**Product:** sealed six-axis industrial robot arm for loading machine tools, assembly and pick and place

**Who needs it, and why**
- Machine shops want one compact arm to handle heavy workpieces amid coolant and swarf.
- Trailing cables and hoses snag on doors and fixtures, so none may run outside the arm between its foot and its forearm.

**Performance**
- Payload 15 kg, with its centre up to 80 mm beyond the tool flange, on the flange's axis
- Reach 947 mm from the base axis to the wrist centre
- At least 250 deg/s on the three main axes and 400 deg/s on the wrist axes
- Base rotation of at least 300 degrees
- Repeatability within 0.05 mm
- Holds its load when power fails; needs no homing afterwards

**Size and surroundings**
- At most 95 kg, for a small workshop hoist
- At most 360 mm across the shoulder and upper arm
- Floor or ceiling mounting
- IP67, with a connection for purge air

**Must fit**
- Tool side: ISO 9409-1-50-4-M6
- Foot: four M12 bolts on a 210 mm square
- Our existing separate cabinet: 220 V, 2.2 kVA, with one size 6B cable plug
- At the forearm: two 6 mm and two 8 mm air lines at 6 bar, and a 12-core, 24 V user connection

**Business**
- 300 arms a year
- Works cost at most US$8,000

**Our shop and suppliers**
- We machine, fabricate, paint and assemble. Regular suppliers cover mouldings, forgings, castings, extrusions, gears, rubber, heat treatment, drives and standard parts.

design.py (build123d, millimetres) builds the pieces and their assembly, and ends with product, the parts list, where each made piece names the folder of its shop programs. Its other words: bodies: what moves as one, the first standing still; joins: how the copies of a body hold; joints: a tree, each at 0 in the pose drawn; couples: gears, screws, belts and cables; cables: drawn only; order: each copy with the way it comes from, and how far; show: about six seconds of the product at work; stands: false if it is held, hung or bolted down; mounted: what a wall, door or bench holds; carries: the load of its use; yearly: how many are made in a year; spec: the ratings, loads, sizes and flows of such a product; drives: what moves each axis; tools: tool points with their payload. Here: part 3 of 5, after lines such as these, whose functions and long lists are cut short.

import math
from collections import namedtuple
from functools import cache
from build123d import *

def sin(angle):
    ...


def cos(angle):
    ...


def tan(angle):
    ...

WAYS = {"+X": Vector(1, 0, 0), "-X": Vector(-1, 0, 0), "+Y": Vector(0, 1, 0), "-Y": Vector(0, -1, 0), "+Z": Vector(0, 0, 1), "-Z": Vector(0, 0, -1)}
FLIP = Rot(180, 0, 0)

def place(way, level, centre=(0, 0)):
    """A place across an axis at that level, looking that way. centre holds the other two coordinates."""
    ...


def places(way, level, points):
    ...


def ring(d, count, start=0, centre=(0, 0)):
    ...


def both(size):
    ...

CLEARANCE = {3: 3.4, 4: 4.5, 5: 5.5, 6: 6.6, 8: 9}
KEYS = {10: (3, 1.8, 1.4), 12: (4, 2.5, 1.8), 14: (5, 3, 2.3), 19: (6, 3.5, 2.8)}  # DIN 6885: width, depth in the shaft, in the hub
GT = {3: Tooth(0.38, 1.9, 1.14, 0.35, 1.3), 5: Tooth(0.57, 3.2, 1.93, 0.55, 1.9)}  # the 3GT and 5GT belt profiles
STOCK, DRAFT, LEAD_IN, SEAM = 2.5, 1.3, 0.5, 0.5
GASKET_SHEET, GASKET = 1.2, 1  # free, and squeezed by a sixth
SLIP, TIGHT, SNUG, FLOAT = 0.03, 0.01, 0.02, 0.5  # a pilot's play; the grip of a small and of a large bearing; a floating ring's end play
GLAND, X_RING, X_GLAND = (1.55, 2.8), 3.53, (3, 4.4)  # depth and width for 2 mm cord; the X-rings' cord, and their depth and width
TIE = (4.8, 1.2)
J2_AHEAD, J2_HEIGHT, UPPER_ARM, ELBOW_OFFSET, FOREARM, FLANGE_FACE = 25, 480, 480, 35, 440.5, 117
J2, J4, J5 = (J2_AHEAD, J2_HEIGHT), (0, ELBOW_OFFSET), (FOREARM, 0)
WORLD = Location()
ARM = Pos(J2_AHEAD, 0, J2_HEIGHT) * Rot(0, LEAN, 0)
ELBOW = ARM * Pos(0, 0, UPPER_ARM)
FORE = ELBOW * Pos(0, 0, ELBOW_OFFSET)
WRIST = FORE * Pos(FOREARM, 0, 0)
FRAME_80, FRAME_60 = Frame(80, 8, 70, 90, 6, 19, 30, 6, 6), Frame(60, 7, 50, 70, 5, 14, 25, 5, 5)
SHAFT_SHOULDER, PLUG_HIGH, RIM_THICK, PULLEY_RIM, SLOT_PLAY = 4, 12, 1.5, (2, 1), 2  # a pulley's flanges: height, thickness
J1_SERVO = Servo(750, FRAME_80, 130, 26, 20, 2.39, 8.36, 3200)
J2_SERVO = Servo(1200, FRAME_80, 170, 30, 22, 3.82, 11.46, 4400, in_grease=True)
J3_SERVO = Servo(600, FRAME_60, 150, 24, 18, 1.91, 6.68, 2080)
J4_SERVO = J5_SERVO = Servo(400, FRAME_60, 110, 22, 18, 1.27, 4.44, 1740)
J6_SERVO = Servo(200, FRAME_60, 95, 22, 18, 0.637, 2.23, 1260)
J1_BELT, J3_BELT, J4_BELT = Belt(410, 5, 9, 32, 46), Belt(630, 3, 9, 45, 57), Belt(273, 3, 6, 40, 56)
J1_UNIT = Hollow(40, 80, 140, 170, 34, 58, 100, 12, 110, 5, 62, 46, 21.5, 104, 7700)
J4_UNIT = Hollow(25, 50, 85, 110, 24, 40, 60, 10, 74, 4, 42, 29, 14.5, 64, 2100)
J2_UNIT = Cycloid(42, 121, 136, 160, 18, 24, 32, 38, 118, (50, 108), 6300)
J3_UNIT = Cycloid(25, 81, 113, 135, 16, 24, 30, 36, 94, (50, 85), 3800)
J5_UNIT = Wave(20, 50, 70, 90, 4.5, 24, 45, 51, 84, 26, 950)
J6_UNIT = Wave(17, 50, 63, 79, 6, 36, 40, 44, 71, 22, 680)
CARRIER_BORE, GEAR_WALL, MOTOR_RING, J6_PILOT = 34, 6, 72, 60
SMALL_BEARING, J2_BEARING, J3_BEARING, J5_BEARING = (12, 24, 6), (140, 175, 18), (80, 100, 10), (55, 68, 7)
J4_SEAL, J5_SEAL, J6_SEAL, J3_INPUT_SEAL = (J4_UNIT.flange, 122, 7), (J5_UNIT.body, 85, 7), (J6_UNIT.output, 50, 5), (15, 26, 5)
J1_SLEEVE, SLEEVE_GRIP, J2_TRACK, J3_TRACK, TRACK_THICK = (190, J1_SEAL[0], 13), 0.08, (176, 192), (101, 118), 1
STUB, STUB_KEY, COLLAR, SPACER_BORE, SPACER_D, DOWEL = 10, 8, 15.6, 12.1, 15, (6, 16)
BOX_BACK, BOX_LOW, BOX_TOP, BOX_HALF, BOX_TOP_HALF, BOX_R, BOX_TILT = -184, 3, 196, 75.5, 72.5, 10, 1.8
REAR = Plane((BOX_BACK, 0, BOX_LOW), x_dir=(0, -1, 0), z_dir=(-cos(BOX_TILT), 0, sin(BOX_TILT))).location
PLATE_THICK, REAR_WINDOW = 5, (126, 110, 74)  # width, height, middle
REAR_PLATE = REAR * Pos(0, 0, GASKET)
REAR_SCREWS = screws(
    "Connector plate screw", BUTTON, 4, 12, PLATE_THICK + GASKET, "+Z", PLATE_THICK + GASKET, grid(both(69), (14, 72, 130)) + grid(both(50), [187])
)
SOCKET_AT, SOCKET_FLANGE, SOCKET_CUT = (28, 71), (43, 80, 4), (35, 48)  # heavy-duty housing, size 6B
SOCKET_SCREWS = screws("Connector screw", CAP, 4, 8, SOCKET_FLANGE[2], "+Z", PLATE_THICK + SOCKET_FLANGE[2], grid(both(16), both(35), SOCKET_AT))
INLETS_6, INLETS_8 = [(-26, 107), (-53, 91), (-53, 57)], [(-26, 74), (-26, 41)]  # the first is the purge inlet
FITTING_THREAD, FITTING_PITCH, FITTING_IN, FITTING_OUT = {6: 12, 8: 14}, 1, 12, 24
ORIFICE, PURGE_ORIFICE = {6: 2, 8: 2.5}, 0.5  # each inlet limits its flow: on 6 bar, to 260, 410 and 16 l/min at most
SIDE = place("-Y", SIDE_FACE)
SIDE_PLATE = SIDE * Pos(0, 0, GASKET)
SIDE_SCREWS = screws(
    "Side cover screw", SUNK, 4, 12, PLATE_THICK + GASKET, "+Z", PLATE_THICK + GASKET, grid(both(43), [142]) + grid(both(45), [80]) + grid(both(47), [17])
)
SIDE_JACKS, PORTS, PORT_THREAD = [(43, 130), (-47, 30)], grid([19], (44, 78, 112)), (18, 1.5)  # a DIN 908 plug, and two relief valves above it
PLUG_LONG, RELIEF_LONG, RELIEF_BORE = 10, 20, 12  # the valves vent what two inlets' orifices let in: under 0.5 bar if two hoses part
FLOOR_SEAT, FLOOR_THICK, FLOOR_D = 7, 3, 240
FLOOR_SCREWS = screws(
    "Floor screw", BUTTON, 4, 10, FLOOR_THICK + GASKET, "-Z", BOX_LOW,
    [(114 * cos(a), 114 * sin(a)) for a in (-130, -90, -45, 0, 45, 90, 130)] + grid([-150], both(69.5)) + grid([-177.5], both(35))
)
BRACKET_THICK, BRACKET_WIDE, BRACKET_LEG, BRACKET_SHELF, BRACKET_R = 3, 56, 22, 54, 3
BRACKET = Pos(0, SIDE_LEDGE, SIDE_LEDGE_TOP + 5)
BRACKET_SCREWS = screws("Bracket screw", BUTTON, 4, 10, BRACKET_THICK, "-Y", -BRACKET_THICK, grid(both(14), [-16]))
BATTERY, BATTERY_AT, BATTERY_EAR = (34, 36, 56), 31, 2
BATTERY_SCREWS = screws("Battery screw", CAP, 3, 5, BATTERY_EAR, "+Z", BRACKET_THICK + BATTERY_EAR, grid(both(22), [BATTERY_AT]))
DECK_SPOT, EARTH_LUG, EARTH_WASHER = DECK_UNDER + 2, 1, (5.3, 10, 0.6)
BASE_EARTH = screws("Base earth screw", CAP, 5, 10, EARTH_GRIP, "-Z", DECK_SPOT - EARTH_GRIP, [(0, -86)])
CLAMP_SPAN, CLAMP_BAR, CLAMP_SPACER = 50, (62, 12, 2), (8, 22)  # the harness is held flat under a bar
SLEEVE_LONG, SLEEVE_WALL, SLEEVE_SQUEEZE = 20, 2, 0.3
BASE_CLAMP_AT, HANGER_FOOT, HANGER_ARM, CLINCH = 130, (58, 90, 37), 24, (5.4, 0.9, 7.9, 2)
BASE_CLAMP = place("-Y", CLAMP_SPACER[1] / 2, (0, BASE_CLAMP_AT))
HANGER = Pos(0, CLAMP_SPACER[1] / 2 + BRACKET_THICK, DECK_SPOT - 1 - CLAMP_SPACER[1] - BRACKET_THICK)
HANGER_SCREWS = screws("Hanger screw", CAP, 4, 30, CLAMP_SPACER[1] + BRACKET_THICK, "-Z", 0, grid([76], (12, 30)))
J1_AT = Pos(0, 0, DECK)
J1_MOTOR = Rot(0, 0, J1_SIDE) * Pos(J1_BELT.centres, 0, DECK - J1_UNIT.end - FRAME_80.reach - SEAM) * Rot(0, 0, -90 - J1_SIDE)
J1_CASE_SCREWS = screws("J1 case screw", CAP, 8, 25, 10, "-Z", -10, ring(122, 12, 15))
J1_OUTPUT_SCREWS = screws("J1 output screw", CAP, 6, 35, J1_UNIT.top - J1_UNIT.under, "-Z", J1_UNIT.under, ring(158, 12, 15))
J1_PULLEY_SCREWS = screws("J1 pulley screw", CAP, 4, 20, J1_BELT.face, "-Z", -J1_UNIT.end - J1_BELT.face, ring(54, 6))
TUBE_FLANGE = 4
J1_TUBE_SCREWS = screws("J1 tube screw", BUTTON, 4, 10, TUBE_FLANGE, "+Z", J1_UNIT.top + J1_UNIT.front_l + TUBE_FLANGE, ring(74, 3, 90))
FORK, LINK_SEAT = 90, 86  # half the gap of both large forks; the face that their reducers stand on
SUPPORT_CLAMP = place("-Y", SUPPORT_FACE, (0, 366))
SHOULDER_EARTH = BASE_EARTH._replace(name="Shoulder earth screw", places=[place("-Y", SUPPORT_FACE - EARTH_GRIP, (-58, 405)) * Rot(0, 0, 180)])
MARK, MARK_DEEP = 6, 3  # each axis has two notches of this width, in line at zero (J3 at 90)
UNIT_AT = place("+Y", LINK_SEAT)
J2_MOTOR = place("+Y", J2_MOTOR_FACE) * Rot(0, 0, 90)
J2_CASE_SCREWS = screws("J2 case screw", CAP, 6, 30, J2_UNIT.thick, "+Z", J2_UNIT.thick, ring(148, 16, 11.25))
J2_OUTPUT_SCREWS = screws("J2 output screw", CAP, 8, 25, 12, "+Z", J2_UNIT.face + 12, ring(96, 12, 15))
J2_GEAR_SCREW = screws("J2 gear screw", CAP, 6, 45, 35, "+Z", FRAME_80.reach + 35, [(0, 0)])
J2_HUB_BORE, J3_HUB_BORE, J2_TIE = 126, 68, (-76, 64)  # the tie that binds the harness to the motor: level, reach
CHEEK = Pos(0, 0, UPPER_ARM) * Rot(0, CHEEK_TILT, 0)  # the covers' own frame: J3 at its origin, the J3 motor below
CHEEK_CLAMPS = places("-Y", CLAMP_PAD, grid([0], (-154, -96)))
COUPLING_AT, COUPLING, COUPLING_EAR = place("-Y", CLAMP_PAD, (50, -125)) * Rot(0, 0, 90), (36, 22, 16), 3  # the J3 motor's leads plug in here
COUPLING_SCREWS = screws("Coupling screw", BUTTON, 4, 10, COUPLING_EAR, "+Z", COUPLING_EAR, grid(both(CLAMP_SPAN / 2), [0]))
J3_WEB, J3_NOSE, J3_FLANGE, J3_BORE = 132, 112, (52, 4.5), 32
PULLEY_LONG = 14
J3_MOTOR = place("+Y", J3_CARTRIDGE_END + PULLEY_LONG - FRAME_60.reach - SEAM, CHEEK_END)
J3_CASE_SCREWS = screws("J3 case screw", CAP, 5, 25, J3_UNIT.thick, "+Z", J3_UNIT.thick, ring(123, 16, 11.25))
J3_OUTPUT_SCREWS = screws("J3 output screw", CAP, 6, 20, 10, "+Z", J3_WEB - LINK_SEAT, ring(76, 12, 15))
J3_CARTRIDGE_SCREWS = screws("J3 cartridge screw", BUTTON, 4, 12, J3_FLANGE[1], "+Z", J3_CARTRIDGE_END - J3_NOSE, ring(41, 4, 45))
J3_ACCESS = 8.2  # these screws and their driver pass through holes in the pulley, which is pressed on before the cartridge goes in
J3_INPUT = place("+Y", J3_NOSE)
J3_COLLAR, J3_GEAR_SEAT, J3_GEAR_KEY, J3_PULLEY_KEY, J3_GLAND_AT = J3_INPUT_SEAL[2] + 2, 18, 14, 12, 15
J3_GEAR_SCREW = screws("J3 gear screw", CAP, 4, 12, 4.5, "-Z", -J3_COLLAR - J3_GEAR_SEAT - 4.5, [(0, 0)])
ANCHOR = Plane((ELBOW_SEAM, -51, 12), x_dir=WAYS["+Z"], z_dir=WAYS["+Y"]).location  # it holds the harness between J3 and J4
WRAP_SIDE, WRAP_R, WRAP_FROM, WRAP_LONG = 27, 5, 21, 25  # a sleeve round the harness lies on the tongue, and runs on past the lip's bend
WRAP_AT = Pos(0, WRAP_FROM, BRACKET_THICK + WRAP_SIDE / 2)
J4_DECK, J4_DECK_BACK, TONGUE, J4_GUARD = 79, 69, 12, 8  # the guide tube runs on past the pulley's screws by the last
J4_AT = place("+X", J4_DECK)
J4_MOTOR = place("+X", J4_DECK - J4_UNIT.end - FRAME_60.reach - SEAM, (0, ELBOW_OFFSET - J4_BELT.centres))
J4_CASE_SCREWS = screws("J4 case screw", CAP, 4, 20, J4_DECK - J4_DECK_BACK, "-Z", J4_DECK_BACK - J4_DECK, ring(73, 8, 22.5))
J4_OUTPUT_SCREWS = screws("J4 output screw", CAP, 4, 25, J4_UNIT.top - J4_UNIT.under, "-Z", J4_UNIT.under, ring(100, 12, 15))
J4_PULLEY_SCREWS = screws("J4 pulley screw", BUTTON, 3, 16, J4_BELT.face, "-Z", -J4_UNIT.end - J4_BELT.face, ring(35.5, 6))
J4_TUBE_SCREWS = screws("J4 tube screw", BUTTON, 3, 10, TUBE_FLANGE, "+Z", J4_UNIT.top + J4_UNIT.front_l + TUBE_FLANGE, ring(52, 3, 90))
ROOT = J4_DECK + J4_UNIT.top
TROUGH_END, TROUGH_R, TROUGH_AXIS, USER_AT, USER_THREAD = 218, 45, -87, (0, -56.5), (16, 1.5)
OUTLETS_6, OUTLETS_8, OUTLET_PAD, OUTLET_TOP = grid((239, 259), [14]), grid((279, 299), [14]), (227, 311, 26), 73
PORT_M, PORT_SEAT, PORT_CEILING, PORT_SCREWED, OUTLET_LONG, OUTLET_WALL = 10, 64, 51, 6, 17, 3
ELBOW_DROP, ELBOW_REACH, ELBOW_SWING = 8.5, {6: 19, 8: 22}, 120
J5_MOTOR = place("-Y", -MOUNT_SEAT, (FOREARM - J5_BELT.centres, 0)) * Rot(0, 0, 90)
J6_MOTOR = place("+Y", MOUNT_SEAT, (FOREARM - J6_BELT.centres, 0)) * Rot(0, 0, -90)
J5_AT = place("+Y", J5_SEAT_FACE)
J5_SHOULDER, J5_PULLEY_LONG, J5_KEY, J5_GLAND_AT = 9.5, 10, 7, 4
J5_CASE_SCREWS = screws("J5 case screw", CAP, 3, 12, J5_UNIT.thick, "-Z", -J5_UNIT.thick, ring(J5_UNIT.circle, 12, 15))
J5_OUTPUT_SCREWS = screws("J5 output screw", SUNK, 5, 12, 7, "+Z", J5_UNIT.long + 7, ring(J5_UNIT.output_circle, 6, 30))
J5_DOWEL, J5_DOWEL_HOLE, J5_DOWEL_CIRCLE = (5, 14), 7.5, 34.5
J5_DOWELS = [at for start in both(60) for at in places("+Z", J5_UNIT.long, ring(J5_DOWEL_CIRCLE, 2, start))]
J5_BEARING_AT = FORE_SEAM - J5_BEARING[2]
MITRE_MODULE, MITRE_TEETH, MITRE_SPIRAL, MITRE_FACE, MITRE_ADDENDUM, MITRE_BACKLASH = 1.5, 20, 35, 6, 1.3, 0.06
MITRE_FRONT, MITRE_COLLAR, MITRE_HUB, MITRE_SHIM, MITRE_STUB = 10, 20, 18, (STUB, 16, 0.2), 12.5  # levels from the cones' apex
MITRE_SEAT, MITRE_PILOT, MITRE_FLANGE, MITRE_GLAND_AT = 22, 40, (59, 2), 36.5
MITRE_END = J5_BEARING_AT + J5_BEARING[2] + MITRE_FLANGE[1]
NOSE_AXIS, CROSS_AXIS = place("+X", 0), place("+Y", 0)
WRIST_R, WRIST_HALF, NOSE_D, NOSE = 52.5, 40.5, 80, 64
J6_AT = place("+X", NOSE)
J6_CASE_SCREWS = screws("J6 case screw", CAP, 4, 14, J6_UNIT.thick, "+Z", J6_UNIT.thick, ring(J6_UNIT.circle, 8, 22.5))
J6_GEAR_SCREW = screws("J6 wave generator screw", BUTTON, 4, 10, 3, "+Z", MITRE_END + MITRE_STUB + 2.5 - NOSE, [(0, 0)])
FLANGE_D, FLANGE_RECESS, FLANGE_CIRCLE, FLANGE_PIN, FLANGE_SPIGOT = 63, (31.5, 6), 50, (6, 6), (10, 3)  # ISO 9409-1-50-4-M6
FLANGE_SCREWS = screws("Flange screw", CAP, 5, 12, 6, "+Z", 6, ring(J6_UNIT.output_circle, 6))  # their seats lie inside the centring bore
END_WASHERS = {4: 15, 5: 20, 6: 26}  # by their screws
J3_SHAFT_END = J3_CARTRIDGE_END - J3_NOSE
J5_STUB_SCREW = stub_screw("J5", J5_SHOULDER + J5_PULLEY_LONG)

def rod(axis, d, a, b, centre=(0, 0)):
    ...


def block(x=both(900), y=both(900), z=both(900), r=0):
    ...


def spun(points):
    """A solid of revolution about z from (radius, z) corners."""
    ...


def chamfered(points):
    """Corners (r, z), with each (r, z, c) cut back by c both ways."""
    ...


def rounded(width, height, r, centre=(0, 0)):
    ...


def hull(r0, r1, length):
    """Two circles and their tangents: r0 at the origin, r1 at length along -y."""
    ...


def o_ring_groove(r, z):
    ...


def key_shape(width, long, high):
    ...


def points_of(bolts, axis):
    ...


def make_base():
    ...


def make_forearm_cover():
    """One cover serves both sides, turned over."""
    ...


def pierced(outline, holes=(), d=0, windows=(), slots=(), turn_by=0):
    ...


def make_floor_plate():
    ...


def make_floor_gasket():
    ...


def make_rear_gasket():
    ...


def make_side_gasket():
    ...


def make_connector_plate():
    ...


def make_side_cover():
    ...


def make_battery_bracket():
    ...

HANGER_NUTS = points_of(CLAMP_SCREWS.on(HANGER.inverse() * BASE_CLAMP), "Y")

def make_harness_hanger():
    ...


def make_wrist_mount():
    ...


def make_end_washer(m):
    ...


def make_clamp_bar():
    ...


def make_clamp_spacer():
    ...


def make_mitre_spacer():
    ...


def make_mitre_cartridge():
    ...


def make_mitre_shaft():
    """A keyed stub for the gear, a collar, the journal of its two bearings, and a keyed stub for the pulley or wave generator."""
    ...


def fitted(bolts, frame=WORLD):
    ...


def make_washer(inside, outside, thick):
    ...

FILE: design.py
def make_harness_sleeve():
    """Rubber tape wound round the harness, so that every cable is gripped. The bar sinks into it."""
    wide, high = CLAMP_SPAN - CLAMP_SPACER[0], CLAMP_SPACER[1]
    with BuildPart() as wrap:
        outside = rounded(wide, high + SLEEVE_WALL, 10, (0, SLEEVE_WALL / 2))
        extrude(Plane.XZ * pierced(outside, windows=[rounded(wide - 2 * SLEEVE_WALL, high - SLEEVE_WALL, 8)]), SLEEVE_LONG / 2, both=True)
        add(block(y=both(CLAMP_BAR[1] / 2), z=(high / 2 + SLEEVE_SQUEEZE, high)), mode=Mode.SUBTRACT)
    return wrap.part


def make_anchor_sleeve():
    """Rubber tape wound round the harness where it is tied to the anchor, so that no line lies on steel."""
    inside = WRAP_SIDE - 2 * SLEEVE_WALL
    with BuildPart() as wrap:
        extrude(Plane.XZ * pierced(rounded(WRAP_SIDE, WRAP_SIDE, WRAP_R), windows=[rounded(inside, inside, WRAP_R - SLEEVE_WALL)]), WRAP_LONG, dir=WAYS["+Y"])
    return wrap.part


def make_clinch_nut():
    shank, deep, head, high = CLINCH
    return spun([(2, -deep), (shank / 2, -deep), (shank / 2, 0), (head / 2, 0), (head / 2, high), (2, high)])


def make_dowel(d, long):
    return spun(chamfered([(0, 0), (d / 2, 0, d / 10), (d / 2, long, d / 10), (0, long)]))


def make_key(shaft, long):
    return key_shape(KEYS[shaft][0], long, KEYS[shaft][0])


def key_at(shaft, start, long):
    return place("+X", shaft / 2 - KEYS[shaft][1], (0, start + long / 2)) * Rot(0, 0, 90)


def make_bearing(inside, outside, wide):
    """Inner ring with the row of balls, and outer ring with its track."""
    r, big, split, balls = inside / 2, outside / 2, inside / 2 + 0.16 * (outside - inside), inside / 2 + 0.38 * (outside - inside)
    row = [(split, 0.25 * wide), (balls, 0.25 * wide), (balls, 0.75 * wide), (split, 0.75 * wide)]
    track = [(x + 0.05, z + math.copysign(0.03, z - wide / 2)) for x, z in row[::-1]]
    return (
        spun(chamfered([(r, 0, 0.3), (split, 0), *row, (split, wide), (r, wide, 0.3)])),
        spun(chamfered([(split + 0.05, 0), (big, 0, 0.3), (big, wide, 0.3), (split + 0.05, wide), *track])),
    )


def make_seal(shaft, outside, wide):
    r, big = shaft / 2, outside / 2
    return spun(
        chamfered(
            [
                (r - 0.15, wide * 0.3), (r + 1.3, wide * 0.2), (r + 2, wide - 1.5), (big - 1.5, wide - 1.5),
                (big - 1.5, 0), (big, 0, 0.5), (big, wide, 0.3), (r + 0.7, wide)
            ]
        )
    )


def make_o_ring(seat):
    """The ring of 2 mm cord that lies in a groove under a seat of that diameter."""
    return Solid.make_torus(seat / 2 - GLAND[0] + 1, 1)


def face_groove(bore, level):
    """For an O-ring of 2 mm cord, in a face that looks along +z."""
    deep, wide = GLAND
    return spun([(bore / 2, level - deep), (bore / 2 + wide, level - deep), (bore / 2 + wide, level), (bore / 2, level)])


def make_face_ring(bore):
    return Solid.make_torus(bore / 2 + 1, 1)


def in_face(level):
    return Pos(0, 0, level - GLAND[0] + 1)


def make_wear_sleeve():
    """It is pressed on with retaining compound, up to the shoulder's face. The seal slides on over its long lead-in."""
    (r, big), long = (d / 2 for d in J1_SLEEVE[:2]), J1_SLEEVE[2]
    return spun(chamfered([(r, 0), (big - 1, 0), (big, 3), (big, long), (r, long, LEAD_IN)]))


def make_x_ring(bore):
    """Four lips; it stands in the middle of its gap, and is squeezed by 15%."""
    r, half = (bore + X_RING) / 2, X_RING / 2
    side = [(half, -0.6 * half), (0.7 * half, 0), (half, 0.6 * half), (0.9 * half, 0.9 * half)]
    return spun([(r + u * cos(a) - v * sin(a), X_GLAND[0] / 2 + u * sin(a) + v * cos(a)) for a in (0, 90, 180, 270) for u, v in side])


def make_cable_tie(r, reach):
    """It lies on a round of radius r, and reaches over the harness on its +y side."""
    wide, thick = TIE
    with BuildPart() as tie:
        for grow, mode in ((thick, Mode.ADD), (0, Mode.SUBTRACT)):
            with BuildSketch():
                with BuildLine():
                    CenterArc((0, 0), r + grow, 180, 180)
                    EllipticalCenterArc((0, 0), r + grow, reach + grow, start_angle=0, arc_size=180)
                make_face()
            extrude(amount=wide / 2, both=True, mode=mode)
        add(block(both(4), (-r - 5, -r - thick / 2), both(3.5)))
    return tie.part


def make_anchor_tie():
    """It is drawn tight through the notches of the anchor's tongue, and sinks into the harness's sleeve on its +y side."""
    (wide, thick), deep = TIE, BRACKET_THICK + WRAP_SIDE - SLEEVE_SQUEEZE
    with BuildPart() as tie:
        for grow, mode in ((thick, Mode.ADD), (0, Mode.SUBTRACT)):
            with BuildSketch() as loop:
                with Locations((0, deep / 2)):
                    Rectangle(WRAP_SIDE + 2 * grow, deep + 2 * grow)
                fillet(loop.vertices().group_by(Axis.Y)[-1], WRAP_R + grow)
                if grow:
                    fillet(loop.vertices().group_by(Axis.Y)[0], grow)
            extrude(amount=wide / 2, both=True, mode=mode)
        add(block(both(4), (deep + thick / 2, deep + 5), both(3.5)))
    return tie.part


def threaded(bolts, deep=None):
    """The tapped holes of a bought part."""
    return [rod("Z", bolts.m, -(deep or bolts.thread), 0).moved(at) for at in bolts.mouths]


def bolt_holes(bolts):
    return [rod("Z", CLEARANCE[bolts.m], -bolts.grip, 0).moved(at) for at in bolts.places]


def plug_at(servo, encoder):
    """The middle of a servo's encoder plug, or of the power plug on its brake, and its size."""
    r = servo.frame.side / 2 - 3
    if encoder:
        return Vector(0, r, servo.encoder / 2 - servo.length), (12, 10, 12)
    return Vector(0, r + PLUG_HIGH / 2, servo.encoder + 9 - servo.length), (16, PLUG_HIGH, 16)


def plug(servo, encoder):
    at, (w, h, long) = plug_at(servo, encoder)
    return block(both(w / 2), (at.Y - h / 2 - 2, at.Y + h / 2), (at.Z - long / 2, at.Z + long / 2), 1)


@cache
def make_servo(servo):
    """Stator, rotor, brake and encoder. The shaft points along z from the flange's face."""
    f, back = servo.frame, servo.length - servo.encoder - servo.brake
    half, journal, drum, tail, shaft = f.side / 2, f.shaft / 2 + 3, f.side * 0.27, 4, (f.shaft - SLIP) / 2
    with BuildPart() as stator:
        with BuildSketch():
            Rectangle(f.side, f.side)
            Circle(f.circle / 2 + 6.5, mode=Mode.INTERSECT)
        extrude(amount=-back)
        with BuildSketch(Plane.XY.offset(-f.flange)):
            with Locations(*ring(f.circle + 8, 4, 45)):
                RectangleRounded(2 * f.m + 6, 2 * f.m + 6, f.m + 1)
        extrude(amount=-back, mode=Mode.SUBTRACT)
        add(spun(chamfered([(0, 0), ((f.spigot - SLIP) / 2, 0), ((f.spigot - SLIP) / 2, 3, LEAD_IN), (0, 3)])))
        if servo.in_grease:
            add(face_groove(MOTOR_RING, 0), mode=Mode.SUBTRACT)
        add([rod("Z", CLEARANCE[f.m], -f.flange, 0, at) for at in ring(f.circle, 4, 45)], mode=Mode.SUBTRACT)
        add([rod("Z", 2 * journal + 0.06, -back, 3), rod("Z", 2 * drum + 1, 9.95 - back, -11.95)], mode=Mode.SUBTRACT)
    with BuildPart() as rotor:
        add(spun(chamfered([
            (0, 6 - servo.length), (tail, 6 - servo.length), (tail, 1 - back), (journal, 1 - back), (journal, 10 - back), (drum, 10 - back), (drum, -12),
            (journal, -12), (journal, SHAFT_SHOULDER), (shaft, SHAFT_SHOULDER), (shaft, f.reach, LEAD_IN), (0, f.reach),
        ])))
        add(key_shape(KEYS[f.shaft][0] - SLIP, f.reach - 9, KEYS[f.shaft][0]).moved(key_at(f.shaft, SHAFT_SHOULDER + 3, f.reach - 9)))
        add(rod("Z", f.end_m, f.reach - 13, f.reach), mode=Mode.SUBTRACT)
    brake = spun(chamfered([(tail + 0.5, -back), (half - 3, -back), (half - 3, -back - servo.brake, 1), (tail + 0.5, -back - servo.brake)]))
    with BuildPart() as encoder:
        top = servo.encoder - servo.length
        add(
            spun(
                chamfered(
                    [
                        (0, -servo.length), (half - 8, -servo.length, 2), (half - 8, top), (tail + 0.5, top),
                        (tail + 0.5, 5 - servo.length), (0, 5 - servo.length)
                    ]
                )
            )
        )
        add(plug(servo, True))
    return stator.part, rotor.part, brake.fuse(plug(servo, False)), encoder.part


def make_hollow_reducer(u, case_bolts, output_bolts, pulley_bolts, tube_bolts):
    """Circular spline, flexspline with the output bearing's outer ring, wave generator on its hollow shaft."""
    r, shaft, cup, race, front = u.body / 2, u.shaft / 2, u.cup / 2, u.under + 3, u.top + u.front_l
    back, pilot = (u.back - SLIP) / 2, (u.front - SLIP) / 2
    case = spun(chamfered([
        (shaft + 0.05, -u.back_l), (back, -u.back_l, LEAD_IN), *o_ring_groove(back, -u.back_l / 2), (back, 0),
        (r, 0, 0.5), (r, race), (r + 2.5, race), (r + 2.5, race + 6),
        (cup, race + 6), (cup, 3), (shaft + 0.05, 3),
    ]))
    output = spun(chamfered([
        (r + 0.05, u.under), (u.flange / 2, u.under, 0.5), (u.flange / 2, u.top, 0.3), (pilot, u.top),
        (pilot, front, LEAD_IN), (shaft + 0.05, front), (shaft + 0.05, race + 7),
        (cup - 1, race + 7), (cup - 1, 5), (cup - 0.1, 5), (cup - 0.1, race + 6.05), (r + 2.55, race + 6.05), (r + 2.55, race - 0.05), (r + 0.05, race - 0.05),
    ]))
    wave = spun(chamfered([
        (u.bore / 2, -u.end), (shaft - SLIP / 2, -u.end, 0.4), (shaft - SLIP / 2, 3.05), (cup - 3, 3.05),
        (cup - 3, 6), (cup - 1.1, 6), (cup - 1.1, 16), (shaft + 2, 16),
        (shaft + 2, race + 6.95), (shaft, race + 6.95), (shaft, front - 1), (u.bore / 2, front - 1),
    ]))
    return case.cut(*threaded(case_bolts)), output.cut(*bolt_holes(output_bolts), *threaded(tube_bolts)), wave.cut(*threaded(pulley_bolts))


def keyed_bore(shaft, a, b):
    """A bore with its DIN 6885 keyway."""
    width, _, deep = KEYS[shaft]
    return rod("Z", shaft, a, b), block((0, shaft / 2 + deep), both(width / 2), (a, b))


def make_cycloid(u, case_bolts, output_bolts, shaft):
    """Case with its pin ring and back plate; carrier with the discs. An O-ring lies each side of the output's bolt circle."""
    r, out, inside, hole = u.body / 2 - SLIP, (u.output - SLIP) / 2, CARRIER_BORE / 2, shaft / 2 + GEAR_WALL + 1
    case = spun(chamfered([
        (out + 0.05, 0.8 - u.back), (hole, 0.8 - u.back), (hole, -u.back), (r, -u.back, LEAD_IN), *o_ring_groove(r, -6), (r, 0),
        (u.flange / 2, 0, 0.3), (u.flange / 2, u.thick, 1), (r, u.thick), (r, u.front, 0.5), (out + 0.05, u.front),
        (out + 0.05, 14.05), (out + 4.5, 14.05), (out + 4.5, -4.05), (out + 0.05, -4.05),
    ]))
    carrier = spun(chamfered([
        (inside, 1 - u.back), (out, 1 - u.back), (out, -4), (out + 4, -4), (out + 4, 14), (out, 14), (out, u.face, LEAD_IN), (inside, u.face, LEAD_IN),
    ]))
    return case.cut(*bolt_holes(case_bolts)), carrier.cut(*threaded(output_bolts), *[face_groove(bore, u.face) for bore in u.rings])


# A cycloidal reducer's input gear is bolted to the shaft that drives it, and comes out with that shaft. Its teeth are left off
def make_j2_gear():
    shaft, top = FRAME_80.shaft, J2_GEAR_SCREW.places[0].position.Z
    hub, socket = shaft / 2 + GEAR_WALL, FRAME_80.reach + SEAM
    gear = spun(chamfered([(0, SHAFT_SHOULDER), (hub, SHAFT_SHOULDER), (hub, socket + 6, 2), (12, socket + 6), (12, top, 1), (0, top)]))
    return gear.cut(*keyed_bore(shaft, SHAFT_SHOULDER, socket), rod("Z", CLEARANCE[J2_GEAR_SCREW.m], socket, top))


def make_j3_gear():
    shaft, seat, low = SMALL_BEARING[0], J3_GEAR_SCREW.places[0].position.Z, LINK_SEAT - J3_UNIT.back - J3_NOSE
    hub, socket = shaft / 2 + GEAR_WALL, -J3_COLLAR - J3_GEAR_SEAT - SEAM
    gear = spun(chamfered([(5, seat), (5, low), (hub, low, LEAD_IN), (hub, -J3_COLLAR), (0, -J3_COLLAR), (0, seat)]))
    return gear.cut(*keyed_bore(shaft, socket, -J3_COLLAR), rod("Z", CLEARANCE[J3_GEAR_SCREW.m], seat, socket))


def wave_inside(u, low):
    """Flexspline with the output hub, whose face is at the unit's length."""
    r, long, cup = (u.output - SLIP) / 2, u.long, u.cup / 2
    return spun(chamfered([
        (FLANGE_SPIGOT[0] / 2, long), (r, long, 0.3), (r, long - 8), (r + 6, long - 8), (r + 6, long - 13), (cup - 0.1, long - 13),
        (cup - 0.1, low), (cup - 0.9, low), (cup - 0.9, long - 11), (FLANGE_SPIGOT[0] / 2, long - 11),
    ]))


def wave_race(u):
    """The inside of its case, from the front down: the crossed-roller bearing's track."""
    r = u.output / 2 + 0.05
    return [(r, u.long - 7.95), (r + 6, u.long - 7.95), (r + 6, u.long - 13.05), (u.cup / 2, u.long - 13.05)]


def make_j5_reducer():
    u, tip = J5_UNIT, J5_SHOULDER + J5_PULLEY_LONG - SEAM
    r, big, cup, stub = (u.body - SLIP) / 2, u.flange / 2, u.cup / 2, (STUB - SLIP) / 2
    case = spun(chamfered([
        (7.05, -9), (cup + 2, -9, 0.5), (cup + 2, -u.thick), (big, -u.thick, 0.3), (big, 0, 0.3), (r, 0), *o_ring_groove(r, J5_GLAND_AT),
        (r, u.long - 2, 1), (u.output / 2 + 0.05, u.long - 2), *wave_race(u), (cup, -2), (7.05, -2),
    ]))
    wave = spun(chamfered([
        (0, -tip), (stub, -tip, LEAD_IN), (stub, -J5_SHOULDER), (7, -J5_SHOULDER), (7, -1.95), (cup - 4, -1.95), (cup - 4, 0),
        (cup - 1, 0), (cup - 1, 6), (9, 6), (9, u.long - 11.05), (0, u.long - 11.05),
    ]))
    wave = wave.fuse(key_shape(KEYS[STUB][0] - SLIP, J5_KEY, KEYS[STUB][0]).moved(FLIP * key_at(STUB, J5_SHOULDER + 1, J5_KEY)))
    output = wave_inside(u, -1).cut(*threaded(J5_OUTPUT_SCREWS), *[rod("Z", J5_DOWEL[0], -J5_DOWEL_HOLE, 0).moved(at) for at in J5_DOWELS])
    return case.cut(*bolt_holes(J5_CASE_SCREWS)), output, wave.cut(*threaded(J5_STUB_SCREW.on(FLIP)))


def make_j6_reducer():
    """Its case has the mate of the flange's zero mark."""
    u = J6_UNIT
    r, big, cup, pilot, front = u.body / 2, u.flange / 2, u.cup / 2, (J6_PILOT - SLIP) / 2, u.long - 2.5
    seams = [corner for z in (15, 22, 30) for corner in ((r, z - 0.4), (r - 0.4, z), (r, z + 0.4))]
    case = spun(chamfered([
        (17, -3), (pilot, -3, LEAD_IN), (pilot, 0), (big, 0, 0.3), (big, u.thick, 0.5), (r, u.thick), *seams,
        (r, front, 0.5), (J6_SEAL[1] / 2, front), (J6_SEAL[1] / 2, front - J6_SEAL[2]),
        (u.output / 2 + 0.05, front - J6_SEAL[2]), *wave_race(u), (cup, -1), (17, -1),
    ]))
    case = case.fuse(*[rod("Z", 4.5, front, front + 2.5, at) for at in ring(56.5, 12, 15)]).cut(rod("Z", MARK, front - MARK_DEEP, front, (-r - 1, 0)))
    low, web = MITRE_END - NOSE, J6_GEAR_SCREW.places[0].position.Z
    wave = spun([(0, low), (COLLAR / 2, low), (COLLAR / 2, -0.95), (cup - 3, -0.95), (cup - 3, 1), (cup - 1, 1), (cup - 1, web), (0, web)])
    wave = wave.cut(*keyed_bore(STUB, low, low + MITRE_STUB), rod("Z", CLEARANCE[4], low, web))
    return case.cut(*bolt_holes(J6_CASE_SCREWS)), wave_inside(u, 0).cut(*threaded(FLANGE_SCREWS.on(Pos(0, 0, u.long)))), wave


MITRE_PITCH_R = MITRE_MODULE * MITRE_TEETH / 2
MITRE_CONE = MITRE_PITCH_R / cos(45)


def mitre_point(t, h, share=1):
    """A point of the tooth's outline, t across and h above the pitch cone at the heel, taken a share of the way from the apex."""
    return Vector(MITRE_PITCH_R + h * cos(45), t, MITRE_PITCH_R - h * cos(45)) * share


def mitre_flank():
    """Three points of one flank, from the base circle up, on the involute of the back cone."""
    base = MITRE_CONE * cos(20)

    def involute(r):
        pressure = math.acos(base / r)
        return math.tan(pressure) - pressure

    gap = (math.pi * MITRE_MODULE + MITRE_BACKLASH) / 4 / MITRE_CONE - involute(MITRE_CONE)
    return [(r * math.sin(gap + involute(r)), r * math.cos(gap + involute(r)) - MITRE_CONE) for r in (base, MITRE_CONE, MITRE_CONE + MITRE_ADDENDUM + 0.4)]


def mitre_gap(hand):
    """Flank, root and flank of one gap, lofted along the spiral."""
    flank, sections = mitre_flank(), []
    root, mirrored = (0, flank[0][1] - 0.66 * flank[0][0]), [(-t, h) for t, h in flank]
    for share in (0.55, 0.66, 0.77, 0.88, 0.99, 1.1):
        arcs = [Edge.make_three_point_arc(*[mitre_point(*p, share) for p in arc]) for arc in (flank[::-1], [flank[0], root, mirrored[0]], mirrored)]
        twist = hand * math.degrees(tan(MITRE_SPIRAL) / sin(45) * math.log(share))
        sections.append(Wire([*arcs, Edge.make_line(arcs[2] @ 1, arcs[0] @ 0)]).moved(Rot(0, 0, twist)))
    return Solid.make_loft(sections)


def make_mitre_gear(hand):
    heel, back, seat = mitre_point(0, MITRE_ADDENDUM), mitre_point(0, -2.6), MITRE_COLLAR - MITRE_SHIM[2]
    toe, gap = heel * (1 - MITRE_FACE / MITRE_CONE), mitre_gap(hand)
    blank = spun(chamfered([
        (0, MITRE_FRONT), (toe.X * MITRE_FRONT / toe.Z, MITRE_FRONT), (heel.X, heel.Z, 0.3), (back.X, back.Z),
        (MITRE_HUB / 2, back.Z), (MITRE_HUB / 2, seat, 0.3), (0, seat),
    ]))
    return blank.cut(*keyed_bore(STUB, MITRE_FRONT, seat), *[gap.moved(Rot(0, 0, 360 * k / MITRE_TEETH)) for k in range(MITRE_TEETH)])


def toothed(belt, teeth, low):
    """A pulley's ring of hobbed teeth: each groove opens outward, between rounded tips."""
    tooth, r, step = GT[belt.pitch], belt.outside(teeth) / 2, 360 / teeth
    hollow, tips = r - tooth.depth + tooth.groove / 2, r - tooth.tip
    a = math.degrees(math.acos((hollow**2 + tips**2 - (tooth.groove / 2 + tooth.tip) ** 2) / (2 * hollow * tips)))

    def polar(radius, angle):
        return Vector(radius * cos(angle), radius * sin(angle), low)

    edges = []
    for k in range(teeth):
        flanks = []
        for turned in (k * step - a, k * step + a):
            centre, land = polar(tips, turned), polar(r, turned)
            flank = centre + (polar(hollow, k * step) - centre).normalized() * tooth.tip
            flanks.append(flank)
            edges.append(Edge.make_three_point_arc(land, centre + (land + flank - centre * 2).normalized() * tooth.tip, flank))
        edges.append(Edge.make_three_point_arc(flanks[0], polar(r - tooth.depth, k * step), flanks[1]))
        edges.append(Edge.make_three_point_arc(land, polar(r, (k + 0.5) * step), polar(r, (k + 1) * step - a)))
    return Solid.extrude(Face(Wire(edges)), (0, 0, belt.face))


def rim_d(belt):
    return round(belt.outside(belt.motor_teeth) + 2 * PULLEY_RIM[0] + 1)


def make_motor_pulley(drive):
    """It has both flanges; the driven pulley has none, so that the belt slides on."""
    belt, frame, thick = drive.belt, drive.servo.frame, PULLEY_RIM[1]
    top, rim, washer = frame.reach + SEAM - SHAFT_SHOULDER, rim_d(belt), END_WASHERS[frame.end_m] + 2
    low = top - belt.face
    pulley = toothed(belt, belt.motor_teeth, low).fuse(rod("Z", frame.shaft + 10, 0, low), rod("Z", rim, low - thick, low), rod("Z", rim, top, top + thick))
    return pulley.cut(*keyed_bore(frame.shaft, 0, top), rod("Z", washer, top, top + thick))


def make_stub_pulley(belt, long, shaft=STUB):
    low = long - belt.face
    return toothed(belt, belt.driven_teeth, low).fuse(rod("Z", COLLAR, 0, low)).cut(*keyed_bore(shaft, 0, long))


def make_j3_pulley():
    """It has an access hole over each screw of its cartridge."""
    holes = [rod("Z", J3_ACCESS, 0, PULLEY_LONG, at) for at in points_of(J3_CARTRIDGE_SCREWS, "Z")]
    return make_stub_pulley(J3_BELT, PULLEY_LONG, SMALL_BEARING[0]).cut(*holes)


def make_hollow_pulley(unit, belt, bolts):
    """Its lip centres it on the reducer's hollow input shaft."""
    r = unit.shaft / 2
    pulley = toothed(belt, belt.driven_teeth, 0).fuse(spun(chamfered([(r, 0), (r, -2, 0.4), (r + 2.4, -2, 0.3), (r + 2.4, 0)])))
    return pulley.cut(rod("Z", unit.bore, 0, belt.face), *bolt_holes(bolts.within(Pos(0, 0, -unit.end) * FLIP)))


def make_belt(belt):
    """The motor's pulley is at the origin, the driven one along -y. Its teeth are left off."""
    r0, r1, back = belt.outside(belt.motor_teeth) / 2, belt.outside(belt.driven_teeth) / 2, GT[belt.pitch].back
    with BuildPart() as loop:
        extrude(pierced(hull(r0 + back, r1 + back, belt.centres), windows=[hull(r0, r1, belt.centres)]), belt.width, dir=(0, 0, 1))
    return loop.part


def belt_at(drive, driven):
    motor = drive.frame * drive.motor * Pos(0, 0, drive.servo.frame.reach + SEAM - drive.belt.face + 1)
    axis, toward = Plane(motor).z_dir, driven.position - motor.position
    return Plane(motor.position, x_dir=axis.cross(toward), z_dir=axis).location


def release_collar(r, outside, high):
    return [(outside, high - 2.5), (r + 1, high - 2.5), (r + 1, high - 1.2), (outside, high - 1.2), (outside, high, 0.4), (r, high)]


def make_air_inlet(size, orifice):
    """Push-in bulkhead union: a socket 16 deep at each end, and a fixed orifice between them."""
    r, m = size / 2, FITTING_THREAD[size] / 2
    stop = [(r, FITTING_OUT - 16), (orifice / 2, FITTING_OUT - 16), (orifice / 2, 16 - FITTING_IN), (r, 16 - FITTING_IN)]
    return spun(chamfered([(r, -FITTING_IN), (m, -FITTING_IN, 0.8), (m, 0), (m + 2, 0), (m + 2, 9, 0.8), (m, 9), *release_collar(r, m, FITTING_OUT), *stop]))


def make_air_outlet(size):
    """Push-in male connector: one socket, 16 deep."""
    r, m, outside, stop = size / 2, PORT_M / 2, size / 2 + OUTLET_WALL, OUTLET_LONG - 16
    return spun(chamfered([
        (r - 1, -PORT_SCREWED), (m, -PORT_SCREWED, 0.6), (m, 0), (outside, 0), *release_collar(r, outside, OUTLET_LONG), (r, stop), (r - 1, stop),
    ]))


def make_air_elbow(size):
    """Push-in male elbow with a taper thread, which seals short of its shoulder. Its socket, 16 deep, swivels and points along x."""
    outside, reach = size + 2 * OUTLET_WALL, ELBOW_REACH[size]
    with BuildPart() as elbow:
        add([rod("Z", PORT_M, -PORT_SCREWED - 1, 0), rod("Z", outside - 1, 0, ELBOW_DROP + outside / 2 - 1), rod("X", outside, 0, reach, (0, ELBOW_DROP))])
        add(rod("Z", size - 2, -PORT_SCREWED - 1, ELBOW_DROP + 1), mode=Mode.SUBTRACT)
        add([rod("X", size - 3, 0, reach, (0, ELBOW_DROP)), rod("X", size, reach - 16, reach, (0, ELBOW_DROP))], mode=Mode.SUBTRACT)
    return elbow.part


def elbow_at(at):
    return place("-Z", PORT_CEILING - 1, at) * Rot(0, 0, ELBOW_SWING)


def make_port_plug(long=PLUG_LONG):
    m = PORT_THREAD[0] / 2
    with BuildPart() as plug_body:
        add(spun(chamfered([(0, -long), (m, -long, 1), (m, 0), (11.5, 0), (11.5, 4, 0.6), (0, 4)])))
        with BuildSketch(Plane.XY.offset(4)):
            RegularPolygon(4, 6, major_radius=False)
        extrude(amount=-6, mode=Mode.SUBTRACT)
    return plug_body.part


def make_relief_valve():
    """It vents through its socket."""
    return make_port_plug(RELIEF_LONG).cut(rod("Z", RELIEF_BORE, -RELIEF_LONG, -3))


def make_main_socket():
    w, h, t = SOCKET_FLANGE
    with BuildPart() as socket:
        extrude(rounded(w, h, 4), t)
        extrude(rounded(36, 58, 4), 26)
        extrude(rounded(28, 44, 2), -PLATE_THICK - 6)
        extrude(Plane.XY.offset(26) * rounded(30, 52, 2), -8, mode=Mode.SUBTRACT)
        with BuildSketch(Plane.XY.offset(18)):  # contacts
            with GridLocations(4.4, 4, 5, 11):
                Circle(1.2)
        extrude(amount=-6, mode=Mode.SUBTRACT)
        add([block((-33, 4), (s * 29, s * 31), (11, 21), 0.8) for s in both(1)])  # locking lever
        add([rod("Y", 7, -33, 33, (0, 16)), block((-34, -29), both(31), (11, 27), 2)])
        add(bolt_holes(SOCKET_SCREWS.on(Pos(-SOCKET_AT[0], -SOCKET_AT[1], -PLATE_THICK))), mode=Mode.SUBTRACT)
    return socket.part


def make_user_socket():
    m = USER_THREAD[0] / 2
    return spun(chamfered([(0, -9), (m, -9, 1), (m, 0), (9.5, 0), (9.5, 4, 0.6), (6, 4), (6, 7), (8, 7, 0.5), (8, 19, 1.5), (0, 19)]))

def make_lead_coupling():
    """A keyed plug, latched in its flanged socket."""
    long, wide, high = COUPLING
    with BuildPart() as coupling:
        extrude(rounded(*CLAMP_BAR[:2], 4), COUPLING_EAR)
        add(block(both(long / 2), both(wide / 2), (0, high), 1.5))
        add(block((-long / 2 + 3, 2), both(3), (high - 1, high + 2), 0.8))  # latch
        add(bolt_holes(COUPLING_SCREWS), mode=Mode.SUBTRACT)
    return coupling.part


def make_battery_box():
    w, deep, high = BATTERY
    with BuildPart() as box:
        extrude(rounded(w, deep, 4), high)
        extrude(rounded(w + 20, 12, 3), BATTERY_EAR)
        add(bolt_holes(BATTERY_SCREWS.on(Pos(0, -BATTERY_AT, -BRACKET_THICK))), mode=Mode.SUBTRACT)
    return box.part


def make_earth_lug():
    with BuildPart() as lug:
        extrude(pierced(rounded(13, 9, 4.4, (-2, 0)), [(0, 0)], EARTH_WASHER[0]), EARTH_LUG)
        add(block((-20, -7), both(2.5), (3.2, 8.2), 1))
        add(block((-8.5, -7), both(2), (0, 5)))
    return lug.part


# ================================================================ Harness
# The electric lines have no jackets: they are loose ETFE cores in braided sleeves, greased where they twist, and laid with each joint at mid-range.
# The trunk is held on each side of J1 to J4, so that no stretch takes the twist of two joints. It fills 46% of the J4 guide tube.
# A station of the trunk: link, its frame, point, heading, and the way across the bundle.

UP, AHEAD, BACK, LEFT, RIGHT = (0, 0, 1), (1, 0, 0), (-1, 0, 0), (0, 1, 0), (0, -1, 0)
ARM_CHEEK, IN_WRAP = ARM * CHEEK, ELBOW * ANCHOR * WRAP_AT
WRAP_RUN = (WRAP_LONG - 3, 3)  # the lines run straight through the anchor's sleeve, between these places
TRUNK = [
    ("base", WORLD, (-100, -42, 78), AHEAD, (0, 0, -1)),
    ("base", WORLD, (-27, -25, 84), (0.75, 0.48, 0.45), (0.5, 0, -0.85)),
    ("base", WORLD, (0, 0, BASE_CLAMP_AT), UP, AHEAD),
    ("shoulder", WORLD, (0, 0, 259), UP, AHEAD),
    ("shoulder", WORLD, (0, -45, 304), RIGHT, AHEAD),
    ("shoulder", WORLD, (-2, -86, 304), RIGHT, AHEAD),
    ("shoulder", WORLD, (-1, -121, 339), UP, AHEAD),
    ("shoulder", WORLD, (0, -121, 378), UP, AHEAD),
    ("upper arm", ARM, (-24, -138, -32), (0.3, -0.1, 1), AHEAD),
    ("upper arm", ARM, (-6, -139, 18), (0.25, 0, 1), AHEAD),
    ("upper arm", ARM, (0, -105, 50), LEFT, AHEAD),
    ("upper arm", ARM, (0, J2_TIE[0], 51), LEFT, AHEAD),
    ("upper arm", ARM, (-4, -47, 85), (-0.25, 0, 1), AHEAD),
    ("upper arm", ARM, (-22, -34, 140), (-0.2, 0.1, 1), AHEAD),
    ("upper arm", ARM, (-26, -34, 182), UP, AHEAD),
    ("upper arm", ARM, (-26, -78, 222), RIGHT, AHEAD),
    ("upper arm", ARM_CHEEK, (0, -119, -220), UP, AHEAD),
    ("upper arm", ARM_CHEEK, (0, -119, -90), UP, AHEAD),
    ("upper arm", ARM_CHEEK, (0, -140, -34), UP, AHEAD),
    ("upper arm", ARM_CHEEK, (0, -106, 0), LEFT, AHEAD),
    ("elbow", ELBOW, (10, -67, 7), (-0.1, 1, 0.2), AHEAD),
    *[("elbow", IN_WRAP, (1, along, 0), RIGHT, UP) for along in WRAP_RUN],
    ("elbow", ELBOW, (-77, -6, 26), (0, 1, 0.5), AHEAD),
    ("elbow", ELBOW, (-44, 23, 50), (1, 0, 0.1), (0, -0.7, -1)),
    ("elbow", ELBOW, (38, 0, ELBOW_OFFSET), AHEAD, (0, -1, -0.4)),
    ("forearm", FORE, (ROOT + J4_UNIT.front_l + TUBE_FLANGE + TONGUE, 0, 0), AHEAD, RIGHT),
]
AT_SUPPORT, AT_J2_TIE, AT_CHEEK, AT_J3, AT_FOREARM = 7, 11, 17, 20, len(TRUNK) - 1  # the stations where lines leave it
POWER, SIGNAL, AIR, EARTH = "orange rubber", "green rubber", "blue plastic", "green-yellow rubber"


def way_point(link, frame, at, heading):
    start = frame * Pos(*at)
    return [link, [round(v, 2) for v in start.position], [round(v, 3) for v in ((start * Pos(*heading)).position - start.position).normalized()]]


def strand(r, angle, last):
    """The points of the cable that lies at r and angle in the bundle, up to a station."""
    points = []
    for link, frame, at, heading, across in TRUNK[: last + 1]:
        normal = Vector(heading).cross(Vector(across)).normalized()
        side = normal.cross(Vector(heading).normalized())
        points.append(way_point(link, frame, Vector(at) + side * (r * cos(angle)) + normal * (r * sin(angle)), heading))
    return points


def from_socket(k):
    return [way_point("base", REAR_PLATE, (SOCKET_AT[0] + 4 + 6.5 * (k % 2), SOCKET_AT[1] - 19 + 2.7 * k, -6), (0, 0, -1))]


def from_inlet(at):
    u, v = at
    bends = [((u + 27, v, -30), AHEAD)] * (u < -40) + [((18, v + (75 - v) / 3, -45 if v < 50 else -34), (1, (75 - v) / 90, -0.2))]
    return via("base", REAR_PLATE, ((u, v, PLATE_THICK - FITTING_IN), (0, 0, -1)), *bends)


def to_plug(link, motor, servo, encoder, heading, up=0):
    at, size = plug_at(servo, encoder)
    return [way_point(link, motor, [p - h * s / 2 for p, h, s in zip(at + Vector(0, up, 0), heading, size)], heading)]


def at_coupling(end, across):
    """Where a line runs down into the coupling's upper end (1), or out of its lower one (-1)."""
    return via("upper arm", ARM_CHEEK * COUPLING_AT, ((end * COUPLING[0] / 2, across, 10), BACK))


def through_wrap(across):
    """The J4 motor's lines lie in the two lower corners of the anchor's sleeve."""
    return via("elbow", IN_WRAP, *[((-9.2, along, across), RIGHT) for along in WRAP_RUN])


def to_lug(link, bolt):
    return via(link, bolt.mouths[0], ((-20, 0, 5.7), AHEAD))


def to_outlet(at, size, *lane):
    return via("forearm", FORE, *lane) + via("forearm", FORE * elbow_at(at), ((ELBOW_REACH[size], 0, ELBOW_DROP), BACK))


def cable(d, finish, *parts):
    return {"d": d, "finish": finish, "through": [point for part in parts for point in part]}


def via(link, frame, *points):
    return [way_point(link, frame, at, heading) for at, heading in points]


def harness():
    j2, j3, j4, j5, j6 = ARM * J2_MOTOR, ARM_CHEEK * J3_MOTOR, ELBOW * J4_MOTOR, FORE * J5_MOTOR, FORE * J6_MOTOR
    return [
        cable(
            6.5, POWER, from_socket(4),
            via("base", WORLD, ((-110, -36, 56), (1, 0, -0.2)), ((-52, -38, 42), (1, 0.2, -0.1)), ((-24, -6, 38), (-0.1, 1, 0))),
            to_plug("base", J1_MOTOR, J1_SERVO, False, RIGHT)
        ),
        cable(
            4, SIGNAL, from_socket(0),
            via("base", WORLD, ((-110, -36, 34), (1, 0, -0.25)), ((-55, -30, 20), (1, 0.3, 0)), ((-38, -3, 18), LEFT)),
            to_plug("base", J1_MOTOR, J1_SERVO, True, RIGHT)
        ),
        cable(
            6.5, POWER, from_socket(12), strand(15.3, 180, AT_J2_TIE),
            via("upper arm", ARM, ((-35, -53, 47), (-1, 0, -0.35)), ((-49, -74, 31), (0.1, -0.85, -0.5))),
            to_plug("upper arm", j2, J2_SERVO, False, AHEAD)
        ),
        cable(
            4, SIGNAL, from_socket(13), strand(14.5, 206, AT_J2_TIE),
            via("upper arm", ARM, ((-26, -62, 56), (-1, 0, -0.3)), ((-38, -78, 45), (-0.1, -1, -0.4)), ((-38, -104, 28), (0, -0.6, -0.8))),
            to_plug("upper arm", j2, J2_SERVO, True, AHEAD)
        ),
        cable(6.5, POWER, from_socket(1), strand(15.3, 0, AT_CHEEK), via("upper arm", ARM_CHEEK, ((35, -118, -70), AHEAD)), at_coupling(1, -5)),
        cable(4, SIGNAL, from_socket(2), strand(14.5, 334, AT_CHEEK), via("upper arm", ARM_CHEEK, ((29, -122, -77), AHEAD)), at_coupling(1, 5)),
        cable(
            6.5, POWER, at_coupling(-1, -5),
            via("upper arm", ARM_CHEEK, ((36, -118, -198), (-0.5, 0, -0.85)), ((22, -92, -226), LEFT)),
            via("upper arm", ARM_CHEEK, ((24, -58, -232), (0.3, 1, -0.2)), ((37, -16, -252), (0, 0.7, -0.7))),
            to_plug("upper arm", j3, J3_SERVO, False, BACK)
        ),
        cable(
            4, SIGNAL, at_coupling(-1, 5),
            via("upper arm", ARM_CHEEK, ((29, -114, -195), (-0.4, 0.1, -0.9)), ((20, -92, -217), LEFT)),
            via("upper arm", ARM_CHEEK, ((20, -56, -228), (0.1, 0.8, -0.6)), ((24, -32, -254), (0, 0.7, -0.7))),
            to_plug("upper arm", j3, J3_SERVO, True, BACK)
        ),
        cable(
            4.5, POWER, from_socket(3), strand(14.8, 28, AT_J3),
            through_wrap(8.6), via("elbow", ELBOW, ((-66, -11, 6), (0, 1, 0.2))),
            to_plug("elbow", j4 * Pos(4, 0, 0), J4_SERVO, False, UP, 3)
        ),
        cable(
            4, SIGNAL, from_socket(11), strand(14.5, 154, AT_J3),
            through_wrap(-8.6), via("elbow", ELBOW, ((-66, -24, -1), (0, 1, -0.1))),
            to_plug("elbow", j4, J4_SERVO, True, AHEAD)
        ),
        cable(4.5, POWER, from_socket(5), strand(9, 139, AT_FOREARM), to_plug("forearm", j5, J5_SERVO, False, RIGHT)),
        cable(
            4, SIGNAL, from_socket(6), strand(0, 0, AT_FOREARM), via("forearm", FORE, ((174, 26, -8), (0.5, 0.87, 0))),
            to_plug("forearm", j5, J5_SERVO, True, RIGHT)
        ),
        cable(
            4.5, POWER, from_socket(7), strand(9, 43, AT_FOREARM),
            via("forearm", FORE, ((198, -22, -33), AHEAD), ((315, -22, -33), AHEAD), ((332, -24, -17), UP)),
            to_plug("forearm", j6, J6_SERVO, False, AHEAD)
        ),
        cable(
            4, SIGNAL, from_socket(8), strand(9, 74, AT_FOREARM),
            via("forearm", FORE, ((198, -16.5, -33), AHEAD), ((285, -16.5, -34), (1, 0, -0.1)), ((311, -30, -39), (0.6, -0.8, 0)), ((325, -42, -22), UP)),
            to_plug("forearm", j6, J6_SERVO, True, AHEAD)
        ),
        cable(5, "grey rubber", from_socket(9), strand(9, 107, AT_FOREARM), via("forearm", FORE, ((TROUGH_END - 9, *USER_AT), AHEAD))),
        cable(
            6, AIR, from_inlet(INLETS_6[1]), strand(8.5, 178, AT_FOREARM),
            to_outlet(OUTLETS_6[0], 6, ((180, 4, 24), (0.7, -0.3, 0.6)), ((212, -10, 41), (1, -0.1, 0.1)))
        ),
        cable(
            6, AIR, from_inlet(INLETS_6[2]), strand(8.5, 2, AT_FOREARM),
            to_outlet(OUTLETS_6[1], 6, ((200, -20, 34), AHEAD), ((228, -16, 36), (1, 0.15, 0.1)))
        ),
        cable(
            8, AIR, from_inlet(INLETS_8[0]), strand(7.5, 235, AT_FOREARM),
            to_outlet(OUTLETS_8[1], 8, ((200, -12, 53), (1, -0.2, 0.1)), ((235, -20, 54), (1, -0.1, 0)), ((265, -20, 46), (1, 0.1, -0.3)))
        ),
        cable(8, AIR, from_inlet(INLETS_8[1]), strand(7.5, 305, AT_FOREARM), to_outlet(OUTLETS_8[0], 8, ((202, -20, 44), AHEAD), ((242, -20, 44), AHEAD))),
        cable(
            3, "red rubber", from_socket(10), via("base", WORLD, ((-100, -56, 100), (1, 0, 0.3)), ((-25, -78, 124), (1, -0.4, 0))),
            via("base", BRACKET, ((0, BATTERY_AT, BRACKET_THICK + BATTERY[2]), (0, 0, -1)))
        ),
        cable(3, EARTH, from_socket(14), via("base", WORLD, ((-100, -57, 112), (1, 0, 0.3)), ((-55, -76, 160), (0.6, -0.4, 0.7))), to_lug("base", BASE_EARTH)),
        cable(3, EARTH, from_socket(15), strand(13.3, 135, AT_SUPPORT), to_lug("shoulder", SHOULDER_EARTH)),
    ]


# ================================================================ Assembly

J1_PLACE, J4_PLACE, J4_OUTPUT_PLACE = J1_AT, ELBOW * Pos(0, 0, ELBOW_OFFSET) * J4_AT, FORE * J4_AT
J2_CASE_PLACE, J2_CARRIER_PLACE = ARM * UNIT_AT, place("+Y", LINK_SEAT, J2)
J3_CASE_PLACE, J3_CARRIER_PLACE, J3_SHAFT_PLACE = ELBOW * UNIT_AT, ARM_CHEEK * UNIT_AT, ARM_CHEEK * J3_INPUT
J5_PLACE, J6_PLACE, CROSS = WRIST * J5_AT, WRIST * J6_AT, WRIST * CROSS_AXIS
HALF_TOOTH = Rot(0, 0, 180 / MITRE_TEETH)
ALONG, NOSE_SHAFT = WRIST * NOSE_AXIS, WRIST * NOSE_AXIS * HALF_TOOTH
LEFT_COVER_PLACE = FORE * Rot(180, 0, 0)
CLAMPS = [SUPPORT_CLAMP, *[ARM_CHEEK * at for at in CHEEK_CLAMPS], BASE_CLAMP]
EARTHS = [BASE_EARTH.mouths[0], SHOULDER_EARTH.mouths[0]]
BEDDED = Pos(0, 0, (GASKET - GASKET_SHEET) / 2)
MITRES = CROSS, NOSE_SHAFT
SMALL_BEARINGS = [
    frame * Pos(0, 0, z)
    for frame, low, top in (
        (J3_SHAFT_PLACE, 0, J3_SHAFT_END), (CROSS, MITRE_SEAT, MITRE_END), (ALONG, MITRE_SEAT, MITRE_END)
    ) for z in (low, top - SMALL_BEARING[2])
]
J2_BEARING_PLACE, J3_BEARING_PLACE, J5_BEARING_PLACE = ARM * place("-Y", -FORK), ELBOW * place("-Y", -FORK), WRIST * place("+Y", J5_BEARING_AT)


def motor(drive, z=0):
    return drive.frame * drive.motor * Pos(0, 0, z)


def washer_at(drive):
    return motor(drive, drive.servo.frame.reach + SEAM)


if __name__ == "__main__":
    j1_case, j1_output, j1_wave = make_hollow_reducer(J1_UNIT, J1_CASE_SCREWS, J1_OUTPUT_SCREWS, J1_PULLEY_SCREWS, J1_TUBE_SCREWS)
    j4_case, j4_output, j4_wave = make_hollow_reducer(J4_UNIT, J4_CASE_SCREWS, J4_OUTPUT_SCREWS, J4_PULLEY_SCREWS, J4_TUBE_SCREWS)
    j2_case, j2_carrier = make_cycloid(J2_UNIT, J2_CASE_SCREWS, J2_OUTPUT_SCREWS, FRAME_80.shaft)
    j3_case, j3_carrier = make_cycloid(J3_UNIT, J3_CASE_SCREWS, J3_OUTPUT_SCREWS, SMALL_BEARING[0])
    j5_case, j5_output, j5_wave = make_j5_reducer()
    j6_case, j6_output, j6_wave = make_j6_reducer()
    j1_servo, j2_servo, j3_servo, j4_servo, j5_servo, j6_servo = map(make_servo, (J1_SERVO, J2_SERVO, J3_SERVO, J4_SERVO, J5_SERVO, J6_SERVO))
    small, j2_bearing, j3_bearing, j5_bearing = (make_bearing(*sizes) for sizes in (SMALL_BEARING, J2_BEARING, J3_BEARING, J5_BEARING))
    forearm_cover, wrist_mount = make_forearm_cover(), make_wrist_mount()
    mitre_shaft, mitre_cartridge, mitre_spacer = make_mitre_shaft(), make_mitre_cartridge(), make_mitre_spacer()
    washer_4, washer_5, washer_6 = map(make_end_washer, END_WASHERS)
    dowel, j5_dowel = make_dowel(*DOWEL), make_dowel(*J5_DOWEL)
    stub_key, relief_valve, mitre_shim = make_key(STUB, STUB_KEY), make_relief_valve(), make_washer(*MITRE_SHIM)
    clamp_bar, clamp_spacer, harness_sleeve, clinch_nut = make_clamp_bar(), make_clamp_spacer(), make_harness_sleeve(), make_clinch_nut()
    earth_lug, earth_washer, mitre_o_ring = make_earth_lug(), make_washer(*EARTH_WASHER), make_o_ring(MITRE_PILOT)
    inlet_6, inlet_8, outlet_6, outlet_8 = make_air_inlet(6, ORIFICE[6]), make_air_inlet(8, ORIFICE[8]), make_air_outlet(6), make_air_outlet(8)
    elbow_6, elbow_8, inner_ring = make_air_elbow(6), make_air_elbow(8), make_face_ring(J2_UNIT.rings[0])

    assembly = Compound(children=[
        WORLD * make_base(),  # Base-1
        Pos(0, 0, BOX_LOW) * make_floor_plate(),  # Floor plate-1
        Pos(0, 0, BOX_LOW + FLOOR_THICK) * BEDDED * make_floor_gasket(),  # Floor gasket-1
        *fitted(FLOOR_SCREWS),  # Floor screw
        REAR * BEDDED * make_rear_gasket(),  # Rear gasket-1
        REAR_PLATE * make_connector_plate(),  # Connector plate-1
        *fitted(REAR_SCREWS, REAR),  # Connector plate screw
        REAR_PLATE * Pos(*SOCKET_AT, PLATE_THICK) * make_main_socket(),  # Main connector-1
        *fitted(SOCKET_SCREWS, REAR_PLATE),  # Connector screw
        REAR_PLATE * Pos(*INLETS_6[0], PLATE_THICK) * make_air_inlet(6, PURGE_ORIFICE),  # Purge inlet-1
        *[REAR_PLATE * Pos(*at, PLATE_THICK) * inlet_6 for at in INLETS_6[1:]],  # Air inlet 6
        *[REAR_PLATE * Pos(*at, PLATE_THICK) * inlet_8 for at in INLETS_8],  # Air inlet 8
        SIDE * BEDDED * make_side_gasket(),  # Side gasket-1
        SIDE_PLATE * make_side_cover(),  # Side cover-1
        *fitted(SIDE_SCREWS, SIDE),  # Side cover screw
        SIDE_PLATE * Pos(*PORTS[0], PLATE_THICK) * make_port_plug(),  # Port plug-1
        *[SIDE_PLATE * Pos(*at, PLATE_THICK) * relief_valve for at in PORTS[1:]],  # Relief valve
        BRACKET * make_battery_bracket(),  # Battery bracket-1
        *fitted(BRACKET_SCREWS, BRACKET),  # Bracket screw
        BRACKET * Pos(0, BATTERY_AT, BRACKET_THICK) * make_battery_box(),  # Battery box-1
        *fitted(BATTERY_SCREWS, BRACKET),  # Battery screw
        *[at * earth_lug for at in EARTHS],  # Earth lug
        *[at * Pos(0, 0, EARTH_LUG) * earth_washer for at in EARTHS],  # Earth washer
        *fitted(BASE_EARTH),  # Base earth screw
        *fitted(SHOULDER_EARTH),  # Shoulder earth screw
        HANGER * make_harness_hanger(),  # Harness hanger-1
        *[HANGER * at * clinch_nut for at in places("+Y", 0, HANGER_NUTS)],  # Clinch nut
        *fitted(HANGER_SCREWS, HANGER),  # Hanger screw
